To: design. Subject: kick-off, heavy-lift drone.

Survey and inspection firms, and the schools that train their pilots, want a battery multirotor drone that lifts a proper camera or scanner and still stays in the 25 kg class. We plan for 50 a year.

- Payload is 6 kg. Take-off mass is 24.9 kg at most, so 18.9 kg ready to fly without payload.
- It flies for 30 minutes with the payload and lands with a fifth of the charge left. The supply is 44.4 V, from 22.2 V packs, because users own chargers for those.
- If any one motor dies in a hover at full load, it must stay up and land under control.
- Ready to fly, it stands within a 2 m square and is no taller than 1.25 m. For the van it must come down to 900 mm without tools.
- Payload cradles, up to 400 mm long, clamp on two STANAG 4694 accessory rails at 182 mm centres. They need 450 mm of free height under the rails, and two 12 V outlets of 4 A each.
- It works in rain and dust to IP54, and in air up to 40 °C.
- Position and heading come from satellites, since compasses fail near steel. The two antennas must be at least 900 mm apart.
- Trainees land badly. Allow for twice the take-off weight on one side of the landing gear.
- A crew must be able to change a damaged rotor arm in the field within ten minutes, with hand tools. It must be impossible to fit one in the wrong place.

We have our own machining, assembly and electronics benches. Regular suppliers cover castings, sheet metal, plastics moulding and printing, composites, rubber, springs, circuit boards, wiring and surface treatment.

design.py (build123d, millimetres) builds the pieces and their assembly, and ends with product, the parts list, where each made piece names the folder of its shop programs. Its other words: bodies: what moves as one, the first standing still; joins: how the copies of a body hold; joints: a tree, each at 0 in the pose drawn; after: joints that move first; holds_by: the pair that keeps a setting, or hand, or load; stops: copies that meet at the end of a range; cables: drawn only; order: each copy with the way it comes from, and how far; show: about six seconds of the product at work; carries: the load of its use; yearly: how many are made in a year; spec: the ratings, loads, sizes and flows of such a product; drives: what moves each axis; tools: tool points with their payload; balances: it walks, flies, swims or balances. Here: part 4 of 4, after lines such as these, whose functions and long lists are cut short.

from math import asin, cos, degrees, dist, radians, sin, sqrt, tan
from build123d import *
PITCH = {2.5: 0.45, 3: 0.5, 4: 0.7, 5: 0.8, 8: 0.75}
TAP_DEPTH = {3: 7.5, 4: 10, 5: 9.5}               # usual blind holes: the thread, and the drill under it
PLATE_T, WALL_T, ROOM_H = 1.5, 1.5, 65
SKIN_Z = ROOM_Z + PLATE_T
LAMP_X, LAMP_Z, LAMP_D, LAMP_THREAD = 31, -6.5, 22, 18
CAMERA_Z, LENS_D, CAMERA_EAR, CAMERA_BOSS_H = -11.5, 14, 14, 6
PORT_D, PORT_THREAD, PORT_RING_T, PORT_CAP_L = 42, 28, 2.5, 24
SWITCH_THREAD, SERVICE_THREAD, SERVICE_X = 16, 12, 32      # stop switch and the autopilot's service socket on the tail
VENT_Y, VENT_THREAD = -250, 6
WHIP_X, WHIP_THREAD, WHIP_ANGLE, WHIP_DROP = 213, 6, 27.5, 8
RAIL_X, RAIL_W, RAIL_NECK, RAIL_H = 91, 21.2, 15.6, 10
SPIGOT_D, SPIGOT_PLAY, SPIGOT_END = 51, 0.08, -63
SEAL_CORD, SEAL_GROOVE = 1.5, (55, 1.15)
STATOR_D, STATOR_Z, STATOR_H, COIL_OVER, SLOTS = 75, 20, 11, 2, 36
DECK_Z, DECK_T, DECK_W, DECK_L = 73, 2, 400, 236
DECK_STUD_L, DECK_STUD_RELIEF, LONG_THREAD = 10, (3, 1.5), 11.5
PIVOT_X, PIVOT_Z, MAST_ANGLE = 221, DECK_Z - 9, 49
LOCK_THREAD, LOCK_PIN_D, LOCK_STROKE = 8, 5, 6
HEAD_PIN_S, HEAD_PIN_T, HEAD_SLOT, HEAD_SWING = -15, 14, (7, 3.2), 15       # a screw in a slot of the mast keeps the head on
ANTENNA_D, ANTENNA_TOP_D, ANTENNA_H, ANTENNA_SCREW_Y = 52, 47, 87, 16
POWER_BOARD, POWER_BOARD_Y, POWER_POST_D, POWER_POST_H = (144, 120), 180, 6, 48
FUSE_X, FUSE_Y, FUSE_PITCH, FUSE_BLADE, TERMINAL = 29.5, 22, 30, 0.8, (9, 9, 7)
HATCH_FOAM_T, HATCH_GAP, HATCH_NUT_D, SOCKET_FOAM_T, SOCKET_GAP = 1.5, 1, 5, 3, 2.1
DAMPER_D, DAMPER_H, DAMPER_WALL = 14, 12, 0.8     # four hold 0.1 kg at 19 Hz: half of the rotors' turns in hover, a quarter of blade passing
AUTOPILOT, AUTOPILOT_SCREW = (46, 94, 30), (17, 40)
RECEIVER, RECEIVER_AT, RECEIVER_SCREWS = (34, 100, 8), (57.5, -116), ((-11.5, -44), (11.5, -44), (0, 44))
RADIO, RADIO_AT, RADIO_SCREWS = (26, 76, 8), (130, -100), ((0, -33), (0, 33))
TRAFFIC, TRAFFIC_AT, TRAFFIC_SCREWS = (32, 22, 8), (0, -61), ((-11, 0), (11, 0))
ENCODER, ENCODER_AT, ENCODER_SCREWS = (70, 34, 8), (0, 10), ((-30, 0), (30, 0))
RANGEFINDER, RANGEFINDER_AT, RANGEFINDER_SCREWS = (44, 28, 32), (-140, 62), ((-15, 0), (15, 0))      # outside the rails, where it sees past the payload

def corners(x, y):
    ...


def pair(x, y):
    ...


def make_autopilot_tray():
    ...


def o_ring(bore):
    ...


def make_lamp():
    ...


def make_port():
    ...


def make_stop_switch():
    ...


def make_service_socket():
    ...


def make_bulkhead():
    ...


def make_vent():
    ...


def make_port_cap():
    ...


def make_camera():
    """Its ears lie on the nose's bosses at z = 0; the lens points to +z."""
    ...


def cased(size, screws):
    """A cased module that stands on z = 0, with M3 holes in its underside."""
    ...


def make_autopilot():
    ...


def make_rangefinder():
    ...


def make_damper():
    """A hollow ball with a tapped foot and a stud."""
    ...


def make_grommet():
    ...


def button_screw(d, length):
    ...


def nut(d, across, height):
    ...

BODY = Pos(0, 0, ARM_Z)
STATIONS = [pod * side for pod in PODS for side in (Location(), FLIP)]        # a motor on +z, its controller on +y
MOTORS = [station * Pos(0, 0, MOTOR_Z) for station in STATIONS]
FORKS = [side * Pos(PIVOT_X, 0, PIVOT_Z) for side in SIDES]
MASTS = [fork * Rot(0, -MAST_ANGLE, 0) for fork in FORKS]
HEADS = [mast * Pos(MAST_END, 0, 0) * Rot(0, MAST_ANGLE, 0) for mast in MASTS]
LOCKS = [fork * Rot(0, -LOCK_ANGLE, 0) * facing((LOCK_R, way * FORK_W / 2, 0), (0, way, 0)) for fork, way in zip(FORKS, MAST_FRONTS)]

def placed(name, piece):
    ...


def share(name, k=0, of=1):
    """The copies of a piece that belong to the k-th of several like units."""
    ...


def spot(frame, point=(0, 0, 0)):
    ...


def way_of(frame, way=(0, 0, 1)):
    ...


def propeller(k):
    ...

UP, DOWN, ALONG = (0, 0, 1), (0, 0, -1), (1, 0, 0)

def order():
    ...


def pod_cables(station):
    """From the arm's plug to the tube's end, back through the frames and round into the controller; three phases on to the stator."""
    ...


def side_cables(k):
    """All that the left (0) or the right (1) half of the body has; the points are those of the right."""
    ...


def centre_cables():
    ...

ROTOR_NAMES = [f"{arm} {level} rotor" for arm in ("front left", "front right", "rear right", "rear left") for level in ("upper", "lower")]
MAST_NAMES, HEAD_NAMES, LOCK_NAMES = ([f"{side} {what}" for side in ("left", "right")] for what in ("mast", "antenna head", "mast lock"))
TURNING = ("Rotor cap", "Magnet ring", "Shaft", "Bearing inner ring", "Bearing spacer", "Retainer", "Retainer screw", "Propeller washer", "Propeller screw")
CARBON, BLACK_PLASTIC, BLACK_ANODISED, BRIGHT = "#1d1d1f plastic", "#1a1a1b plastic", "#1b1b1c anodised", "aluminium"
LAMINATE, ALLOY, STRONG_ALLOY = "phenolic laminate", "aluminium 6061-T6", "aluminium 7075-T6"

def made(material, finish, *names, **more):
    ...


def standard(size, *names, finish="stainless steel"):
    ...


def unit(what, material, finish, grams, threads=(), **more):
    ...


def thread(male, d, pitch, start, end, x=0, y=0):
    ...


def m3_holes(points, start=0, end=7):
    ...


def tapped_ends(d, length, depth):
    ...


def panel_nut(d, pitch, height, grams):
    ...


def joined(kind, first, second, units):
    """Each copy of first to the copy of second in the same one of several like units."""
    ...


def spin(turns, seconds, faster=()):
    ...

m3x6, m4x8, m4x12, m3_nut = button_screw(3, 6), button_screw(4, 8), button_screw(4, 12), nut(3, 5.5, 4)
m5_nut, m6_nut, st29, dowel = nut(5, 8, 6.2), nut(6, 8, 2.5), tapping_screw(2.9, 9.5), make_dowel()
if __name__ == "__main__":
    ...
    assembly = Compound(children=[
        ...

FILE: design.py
        *placed("Damper", make_damper()),  # Damper
        *placed("Damper screw", button_screw(3, 5)),  # Damper screw
        *placed("Damper nut", m3_nut),  # Damper nut
        *placed("Autopilot tray", make_autopilot_tray()),  # Autopilot tray
        *placed("Autopilot", make_autopilot()),  # Autopilot
        *placed("Autopilot screw", m3x6),  # Autopilot screw
        *placed("Satellite receiver", cased(RECEIVER, RECEIVER_SCREWS)),  # Satellite receiver
        *placed("Radio", cased(RADIO, RADIO_SCREWS)),  # Radio
        *placed("Traffic receiver", cased(TRAFFIC, TRAFFIC_SCREWS)),  # Traffic receiver
        *placed("Module screw", m3x6),  # Module screw
        *placed("Video encoder", cased(ENCODER, ENCODER_SCREWS)),  # Video encoder
        *placed("Encoder screw", m3x6),  # Encoder screw

        *placed("Rangefinder", make_rangefinder()),  # Rangefinder
        *placed("Rangefinder screw", m3x6),  # Rangefinder screw
        *placed("Lamp", make_lamp()),  # Lamp
        *placed("Lamp nut", nut(LAMP_THREAD, 22, 3)),  # Lamp nut
        *placed("Lens seal", o_ring(LENS_D)),  # Lens seal
        *placed("Camera", make_camera()),  # Camera
        *placed("Camera screw", button_screw(2.5, 12)),  # Camera screw
        *placed("Payload port", make_port()),  # Payload port
        *placed("Port nut", nut(PORT_THREAD, 33, 3)),  # Port nut
        *placed("Port cap", make_port_cap()),  # Port cap
        *placed("Stop switch", make_stop_switch()),  # Stop switch
        *placed("Switch nut", nut(SWITCH_THREAD, 19, 3)),  # Switch nut
        *placed("Service socket", make_service_socket()),  # Service socket
        *placed("Service nut", nut(SERVICE_THREAD, 15, 3)),  # Service nut
        *placed("Vent", make_vent()),  # Vent
        *placed("Vent nut", m6_nut),  # Vent nut
        *placed("Coax bulkhead", make_bulkhead()),  # Coax bulkhead
        *placed("Bulkhead nut", m6_nut),  # Bulkhead nut
        *placed("Grommet", make_grommet()),  # Grommet
    ])

product = {
    "name": "Coaxial eight-rotor drone",
    "yearly": 50,
    "pieces": {
        **made(LAMINATE, CARBON, "Bottom plate", "Top plate", "Hatch", "Side wall", "Rear cheek", "Deck", "Pack stop", "Autopilot tray"),
        # Red marks the front, on pieces that stay put when arms are changed
        **made(LAMINATE, "#c8201c paint", "Front cheek"),
        **made("PA12", "#c8201c plastic", "Nose"),
        **made("PA12", BLACK_PLASTIC, "Tail", "Pod body", "End cover", "Antenna cup"),
        **made(STRONG_ALLOY, BRIGHT, "Corner block", "Arm socket", "Leg socket", "Leg plate", "Motor plate", "Retainer"),
        **made(ALLOY, BRIGHT, "Cap bar", "Top rail", "Payload rail", "Wall post", "Deck rail", "Pack gate", "Heat sink", "Bearing spacer", "Propeller washer"),
        **made(ALLOY, BRIGHT, "Spacer", threads=tapped_ends(4, ROOM_H, LONG_THREAD)),
        **made(ALLOY, BRIGHT, "Power post", threads=tapped_ends(3, POWER_POST_H, TAP_DEPTH[3])),
        **made(STRONG_ALLOY, BRIGHT, "Deck post", threads=[thread(True, 4, PITCH[4], -DECK_STUD_RELIEF[1], -DECK_STUD_L), thread(False, 4, PITCH[4], DECK_Z - SKIN_Z, DECK_Z - SKIN_Z - LONG_THREAD)]),
        **made(STRONG_ALLOY, BLACK_ANODISED, "Pod frame"),
        **made(ALLOY, BLACK_ANODISED, "Motor base", "Rotor cap", "Mast fork", "Mast root", "Regulator sink"),
        **made("stainless steel 303", "stainless steel", "Shaft", "Guide pin"),
        **made("acetal (POM)", "white plastic", "Board post"),
        **made("rubber EPDM", "black rubber", "Foot"),
        **made("foam", "#141415 rubber", "Pack mat", "Pack pad", "Body gasket", "Hatch gasket", "Socket gasket"),
        **made("FR4", "green plastic", "Power board", "Regulator board"),
        **standard("ISO7380 M2.5x12", "Camera screw", finish="blackened steel"),
        **standard("ISO7380 M3x5", "Damper screw"),
        **standard("ISO7380 M3x6", "Floor screw", "Lid screw", "Wall screw", "Gate screw", "Pod screw", "Autopilot screw", "Module screw", "Rangefinder screw"),
        **standard("ISO7380 M3x6", "Hatch screw", "Encoder screw", finish="blackened steel"),
        **standard("ISO7380 M3x8", "Power board screw"),
        **standard("ISO7380 M3x10", "Receptacle screw"),
        **standard("ISO7380 M3x14", "Board screw"),
        **standard("ISO7380 M4x8", "Spacer screw", "Block screw", "Retainer screw", "Fork foot screw"),
        **standard("ISO7380 M4x10", "Deck screw"),
        **standard("ISO7380 M4x12", "Payload rail screw", "Top rail screw", "Deck rail screw"),
        **standard("ISO7380 M4x14", "Leg plate screw"),
        **standard("ISO7380 M5x6", "Fuse screw"),
        **standard("ISO7380 M5x45", "Leg bolt", finish="blackened steel"),
        **standard("ISO4762 M3x8", "Ear screw"),
        **standard("ISO4762 M3x10", "Antenna screw"),
        **standard("ISO4762 M3x14", "Cup screw"),
        **standard("ISO4762 M4x12", "Fork screw"),
        **standard("ISO4762 M4x14", "Leg clamp screw"),
        **standard("ISO4762 M4x16", "Cap bar screw"),
        **standard("ISO4762 M4x25", "Propeller screw"),
        **standard("ISO4762 M5x12", "Leg socket screw"),
        **standard("ISO4762 M5x30", "Pivot bolt", finish="blackened steel"),
        **standard("ISO10642 M4x10", "Motor screw", "Flange screw"),
        **standard("TAPPING 2.9x9.5", "Panel screw", "Cover screw", "Head screw"),
        **standard("TAPPING 2.2x6.5", "Heat sink screw"),
        **standard("ISO10511 M3", "Board nut", "Damper nut", "Cup nut"),
        **standard("ISO10511 M4", "Top rail nut"),
        **standard("ISO7040 M5", "Leg nut", "Pivot nut", finish="blackened steel"),
        **standard("ISO2338 3x6", "Root dowel", "Pod dowel"),
        **standard("BEARING 6800", "Bearing inner ring", "Bearing outer ring"),
        **standard(f"ORING {SPIGOT_D}x{SEAL_CORD}", "Root seal", finish="black rubber"),
        **standard("ORING 14x1.5", "Lens seal", finish="black rubber"),
        # The tubes come cut and drilled from their maker: T700 carbon-epoxy, rolled 0/90 with a 3K twill face, 100 GPa along the tube
        "Arm tube": unit("roll-wrapped carbon tube 48 x 46, 536 long", "carbon fibre", CARBON, 123),
        "Leg": unit("roll-wrapped carbon tube 30 x 28, 553 long", "carbon fibre", CARBON, 78),
        "Mast": unit("roll-wrapped carbon tube 16 x 14, 432 long", "carbon fibre", CARBON, 32),
        "Edge guard": unit("open protective bush for a 46 mm bore", "PA6", "black plastic", 0.8),
        "Circlip": unit("internal retaining ring without lugs, 19 x 1", "spring steel", "blackened steel", 0.8, flexible=True),
        "Wave spring": unit("bearing preload wave spring for a 19 mm bore, 20 N at 1.5 mm", "spring steel", "stainless steel", 0.2, flexible=True),
        "Joint strip": unit("self-adhesive closed-cell EPDM foam tape 5 x 2", "foam", "#141415 rubber", 0.1),
        "Controller pad": unit("self-adhesive silicone foam pad 50 x 20 x 2", "foam", "#141415 rubber", 0.7),
        "Gap pad": unit("self-adhesive thermal gap pad 28 x 24 x 1, 3 W/mK, insulating", "silicone", "grey rubber", 2),
        "Stator": unit("frameless outrunner motor 7511, 36 slots 42 poles, 100 rpm/V, 44 V 32 A", "copper", "copper", 140),
        "Magnet ring": unit("frameless outrunner motor 7511, 36 slots 42 poles, 100 rpm/V, 44 V 32 A", "steel", "#1b1b1c paint", 95),
        "Anticlockwise propeller": unit("carbon propeller 29 x 9.5 inch, anticlockwise", "carbon fibre", CARBON, 90),
        "Clockwise propeller": unit("carbon propeller 29 x 9.5 inch, clockwise", "carbon fibre", CARBON, 90),
        "Controller": unit("potted sensorless motor controller, IP67, 60 V 40 A, isolated signal input, keyed sockets and adhesive thermal pad", "resin", "black plastic", 55),
        "Lead plug": unit("sealed keyed plug, 3 poles 40 A with signal pins", "PA6", "black plastic", 4),
        "Cable tie": unit("cable tie 2.5 x 200", "PA6", "black plastic", 0.4, flexible=True),
        "Arm plug": unit("blind-mate plug, 4 poles 40 A and 6 signal pins", "PA6", "black plastic", 22),
        "Arm receptacle": unit("floating blind-mate receptacle, 4 poles 40 A and 6 signal pins", "PA6", "black plastic", 16),
        "Float bush": unit("floating blind-mate receptacle, 4 poles 40 A and 6 signal pins", "stainless steel", "stainless steel", 0.5),
        # Rating and mass are those of the catalogue pack that the 24.9 kg take-off mass allows, and the sleeve fits its cells.
        "Pack": unit("semi-solid lithium battery pack 6S 22.2 V 22 Ah 10 C, 73 x 63 x 220, with protection and thermistor", "PVC", "#4a4d52 plastic", 1900),
        "Strap": unit("hook-and-loop battery strap 30 x 530 with buckle", "fabric", "black fabric", 10, flexible=True),
        "Buckle": unit("hook-and-loop battery strap 30 x 530 with buckle", "brass", "brass", 5),
        "Pack socket": unit("keyed board socket, sealed, 2 shrouded pins 7 mm, 150 A", "PA6", "black plastic", 18),
        "Pack plug": unit("keyed anti-spark plug, 2 sunk contacts 7 mm, 150 A", "PA6", "black plastic", 16),
        "Fuse terminal": unit("solder-in screw terminal M5, 180 A", "brass", "brass", 4.3, [thread(False, 5, PITCH[5], TERMINAL[2], 0)]),
        "String fuse": unit("bolt-down fuse 150 A 70 V, breaks 2.5 kA", "PA6", "black plastic", 6),
        "Hatch nut": unit("blind bonding insert M3", "aluminium", BRIGHT, 0.4, [thread(False, 3, PITCH[3], HATCH_GAP, -5)]),
        "Plunger body": unit("spring-loaded index plunger M8x0.75, pin 5, stroke 6", "stainless steel", "blackened steel", 4.5, [thread(True, LOCK_THREAD, PITCH[LOCK_THREAD], 0, -5)]),
        "Plunger pin": unit("spring-loaded index plunger M8x0.75, pin 5, stroke 6", "stainless steel", "black plastic", 3.5),
        "Satellite antenna": unit("multi-band helical GNSS antenna, 3.3 V", "ASA", "#3b3c3e plastic", 60, m3_holes([(0, -ANTENNA_SCREW_Y), (0, ANTENNA_SCREW_Y)])),
        "Whip antenna": unit("whip antenna 233 long with knuckle and sealed bulkhead stud", "TPE", BLACK_PLASTIC, 26, [thread(True, WHIP_THREAD, 0.75, 0, 9)]),
        "Stub antenna": unit("stub antenna 1090 MHz with sealed bulkhead stud", "TPE", BLACK_PLASTIC, 7, [thread(True, WHIP_THREAD, 0.75, 0, -9)]),
        "Coax bulkhead": unit("sealed coax bulkhead coupler", "brass", "blackened steel", 4, [thread(True, WHIP_THREAD, 0.75, 0, -9)]),
        **dict.fromkeys(("Whip nut", "Stub nut", "Bulkhead nut"), panel_nut(WHIP_THREAD, 0.75, 2.5, 0.5)),
        "Autopilot": unit("flight controller with three inertial units on its carrier, two 12 V inputs, 5 W", "ABS", "#e06a10 plastic", 75, m3_holes(corners(*AUTOPILOT_SCREW))),
        "Damper": unit("hollow silicone ball damper 14 x 12, M3 male and female, 0.35 N/mm", "silicone", "#2a3fb0 rubber", 1.5,
                       [thread(False, 3, PITCH[3], 0, 3 + DAMPER_WALL), thread(True, 3, PITCH[3], DAMPER_H, DAMPER_H + 7)]),
        "Satellite receiver": unit("RTK GNSS receiver module, 5 V 1 W", "ABS", "dark grey plastic", 30, m3_holes(RECEIVER_SCREWS)),
        "Radio": unit("data radio module for control, telemetry and video, with a remote stop output, 5 V 4 W", "aluminium", BRIGHT, 28, m3_holes(RADIO_SCREWS)),
        "Video encoder": unit("video encoder with network switch, 12 V 3 W", "aluminium", BRIGHT, 25, m3_holes(ENCODER_SCREWS)),
        "Traffic receiver": unit("ADS-B receiver module, 5 V 0.2 W", "ABS", "dark grey plastic", 6, m3_holes(TRAFFIC_SCREWS)),
        "Rangefinder": unit("laser rangefinder 100 m, 5 V 0.6 W", "ABS", BLACK_PLASTIC, 35, m3_holes(RANGEFINDER_SCREWS)),
        "Lamp": unit("sealed LED lamp, 12 V 1 W, M18 panel mount with its gasket", "aluminium", "#e8e0c8 plastic", 9, [thread(True, LAMP_THREAD, 1, 0, -16)]),
        "Lamp nut": panel_nut(LAMP_THREAD, 1, 3, 1.5),
        "Camera": unit("pilot's camera 19 mm, 12 V 1 W", "ABS", "#26242c plastic", 9, [thread(False, 2.5, PITCH[2.5], 0, -4.5, x, y) for x, y in pair(CAMERA_EAR, 0)]),
        "Payload port": unit("sealed round panel connector, 12 pins, 12 V 4 A and data", "aluminium", BRIGHT, 22, [thread(True, PORT_THREAD, 1, 0, -9), thread(True, PORT_THREAD, 1, PORT_RING_T, PORT_RING_T + 10)]),
        "Port nut": panel_nut(PORT_THREAD, 1, 3, 2.5),
        "Port cap": unit("screw cap for a round connector, M28, with tether", "PA6", BLACK_PLASTIC, 14, [thread(False, PORT_THREAD, 1, 0, 11)]),
        "Stop switch": unit("sealed latching push-button switch 16 mm, 24 V 2 A", "aluminium", "red plastic", 9, [thread(True, SWITCH_THREAD, 1, 0, -12)]),
        "Service socket": unit("sealed M12 panel socket with cap, USB", "PA6", BLACK_PLASTIC, 6, [thread(True, SERVICE_THREAD, 1, 0, -10)]),
        "Service nut": panel_nut(SERVICE_THREAD, 1, 3, 0.7),
        "Switch nut": panel_nut(SWITCH_THREAD, 1, 3, 1.2),
        "Vent": unit("membrane vent M6", "PA6", BLACK_PLASTIC, 1, [thread(True, VENT_THREAD, 0.75, 0, -8)]),
        "Vent nut": panel_nut(VENT_THREAD, 0.75, 2.5, 0.5),
        "Friction washer": unit("laminate washer 5.3 x 15 x 1.2", LAMINATE, "black plastic", 0.3),
        "Coax bush": unit("rubber cable bush for a 5 mm hole, 2 mm bore", "rubber", "black rubber", 0.2),
        "Grommet": unit("rubber grommet for an 8 mm hole, 4.5 mm bore", "rubber", "black rubber", 0.4),
    },
    "bodies": {
        "frame": ["Bottom plate-1"],
        **{name: [propeller(k), *(copy for piece in TURNING for copy in share(piece, k, 8))] for k, name in enumerate(ROTOR_NAMES)},
        **{name: share("Mast root", k, 2) + share("Mast", k, 2) + share("Coax bush", k, 2) for k, name in enumerate(MAST_NAMES)},
        **{name: [copy for piece in ("Antenna cup", "Cup screw", "Cup nut", "Satellite antenna", "Antenna screw", "Head screw") for copy in share(piece, k, 2)] for k, name in enumerate(HEAD_NAMES)},
        **{name: share("Plunger pin", k, 2) for k, name in enumerate(LOCK_NAMES)},
    },
    # Screws in metal threads are set with threadlocker; the leg plates and the screws that pass the body's skin are bedded in sealant. Neither is listed as a join
    "joins": [
        *[[ring, base, "press"] for ring, base in zip(share("Bearing outer ring")[::2], share("Motor base"))], *joined("snap", "Circlip", "Motor base", 8),
        *joined("press", "Bearing inner ring", "Shaft", 8), *joined("press", "Shaft", "Rotor cap", 8), *joined("glue", "Stator", "Motor base", 8), *joined("glue", "Magnet ring", "Rotor cap", 8),
        *joined("glue", "Controller", "Heat sink", 8), *joined("glue", "Controller pad", "Controller", 8), *joined("tie", "Cable tie", "Heat sink", 8),
        *joined("glue", "Pod frame", "Arm tube", 4), *joined("press", "Pod dowel", "Pod frame", 8), *joined("glue", "Edge guard", "Arm tube", 4),
        *joined("glue", "Arm tube", "Arm socket", 4), *joined("press", "Root dowel", "Arm socket", 4), *joined("press", "Guide pin", "Arm socket", 4),
        *joined("glue", "Arm plug", "Arm socket", 4), *joined("glue", "Foot", "Leg", 4), *joined("clamp", "Leg socket", "Leg", 4),
        *joined("glue", "Mast", "Mast root", 2), *joined("press", "Coax bush", "Mast root", 2),
        *joined("solder", "Pack socket", "Power board", 1), *joined("solder", "Fuse terminal", "Power board", 1), *joined("glue", "Socket gasket", "Pack socket", 4),
        *joined("glue", "Regulator sink", "Bottom plate", 1), *joined("glue", "Gap pad", "Regulator sink", 2), *joined("glue", "Hatch nut", "Top plate", 1),
        ["Body gasket-1", "Bottom plate-1", "glue"], ["Body gasket-2", "Top plate-1", "glue"], ["Hatch gasket-1", "Top plate-1", "glue"],
        *[[strip, seat, "glue"] for strip, seat in zip(share("Joint strip"), sorted(2 * share("Corner block")) + 2 * ["Nose-1"] + 2 * ["Tail-1"])],
        *joined("glue", "Pack mat", "Deck", 1), *joined("glue", "Pack stop", "Deck", 1), *joined("glue", "Pack pad", "Pack", 4),
        # The plugs are held by their sprung contacts, and the straps close by hook and loop
        *joined("press", "Pack plug", "Pack socket", 4), *joined("press", "Lead plug", "Controller", 8),
        *[[strap, pack, "tie"] for k in range(2) for strap in share("Strap", k, 2) for pack in share("Pack", k, 2)], *joined("tie", "Strap", "Deck", 1),
    ],
    "joints": [
        *[{"name": name, "type": "hinge", "on": "frame", "moves": name, "at": spot(motor, (0, 0, STATOR_Z)), "axis": list(UP)} for name, motor in zip(ROTOR_NAMES, MOTORS)],
        *[{"name": name, "type": "hinge", "on": "frame", "moves": name, "at": spot(FORKS[k]), "axis": way_of(FORKS[k], (0, 1, 0)), "range": [0, 2 * MAST_ANGLE],
           "after": {LOCK_NAMES[k]: LOCK_STROKE}, "holds_by": [f"Plunger pin-{k + 1}", f"Mast root-{k + 1}"]} for k, name in enumerate(MAST_NAMES)],
        *[{"name": name, "type": "slide", "on": "frame", "moves": name, "at": spot(LOCKS[k]), "axis": way_of(LOCKS[k]), "range": [0, LOCK_STROKE],
           "holds_by": [f"Plunger pin-{k + 1}", f"Plunger body-{k + 1}"]} for k, name in enumerate(LOCK_NAMES)],
        *[{"name": name, "type": "hinge", "on": MAST_NAMES[k], "moves": name, "at": spot(HEADS[k]), "axis": way_of(MASTS[k], ALONG), "range": [-HEAD_SWING, HEAD_SWING],
           "holds_by": [f"Antenna cup-{k + 1}", f"Mast-{k + 1}"]} for k, name in enumerate(HEAD_NAMES)],
    ],
    "stops": [
        *[{"joint": name, "at": end, "between": [f"Mast root-{k + 1}", f"Mast fork-{k + 1}"]} for k, name in enumerate(MAST_NAMES) for end in (0, 2 * MAST_ANGLE)],
        *[{"joint": name, "at": end, "between": [f"Head screw-{k + 1}", f"Mast-{k + 1}"]} for k, name in enumerate(HEAD_NAMES) for end in (-HEAD_SWING, HEAD_SWING)],
        *[{"joint": name, "at": end, "between": [f"Plunger pin-{k + 1}", f"Plunger body-{k + 1}"]} for k, name in enumerate(LOCK_NAMES) for end in (0, LOCK_STROKE)],
    ],
    # 100 rpm/V is 0.095 N m an ampere: 2 N m at 21 A, 3 N m at 32 A; 3,700 rpm at full throttle, where an arm's two rotors lift 143 N.
    # Each rotor is balanced to G6.3 with its ring bonded on, by epoxy dabs inside the cap; no route lists this
    "drives": [{"joint": name, "by": [f"Stator-{k + 1}", f"Magnet ring-{k + 1}"], "rated": 2, "peak": 3, "speed": 22200, "brake": False} for k, name in enumerate(ROTOR_NAMES)],
    "tools": [{"on": "Payload rail-1", "at": spot(BODY, (0, 0, -SKIN_Z - RAIL_H)), "payload_kg": 6}],
    "carries": [{"on": share("Payload rail"), "newtons": 60}],
    "balances": True,
    # Bus, 44.4 V 44 Ah: 48 A in hover (44 minutes to a fifth left), 72 A with the payload (29 minutes), 256 A peak.
    # Two strings of two packs, 128 A peak each: 6 AWG to anti-spark plugs on the power board, which has a 150 A fuse and a shunt for each string.
    # Motors, 32 A peak each: a 40 A fuse on the power board, a 14 AWG pair of its own through the arm's connector to the controller, three 16 AWG phases to the stator.
    # The controllers take a shielded signal lead each, sense the windings and brake electrically: there are no encoders, brakes or fans.
    # 12 V, four times, each regulator on a fused feed of its own: two for the autopilot's inputs (1 A), two, on heat sinks, for the payload ports (4 A).
    # 12 V and 5 V from the autopilot, each by its own lead: lamps, camera, rangefinder, receivers, radios, video encoder and the service socket.
    # Coax: the satellite antennas through the masts and the lid's bulkheads to their receivers, the whips to their radios, the stub to the traffic receiver.
    # Video: the camera and the ports' data go to the encoder, and from there to both radios.
    # Stop: the switch on the tail and the left radio's remote stop each open the power board's transistors in the return of all eight controllers.
    # A broken stop lead leaves the motors running, as an aircraft needs; pulling the plugs isolates the craft.
    "cables": [cable for station in STATIONS for cable in pod_cables(station)] + side_cables(0) + side_cables(1) + centre_cables(),
    # Each buckle is sewn to its strap and comes with it, and the leads are laid before lid and pods close
    "order": order(),
    "show": [spin(1, 1.5), {"light": True, "seconds": 0.3}, spin(4, 1.5), spin(7, 1.5, faster=range(4, 8)), spin(11, 1.5)],
    "spec": {"grams": 18900, "volts": 44.4, "ip": 54, "run_hours": 0.5,
             "loads": [{"on": "Motor plate-1", "newtons": 143, "way": list(UP), "at": spot(MOTORS[0])}]},       # a pair of rotors at full thrust
}
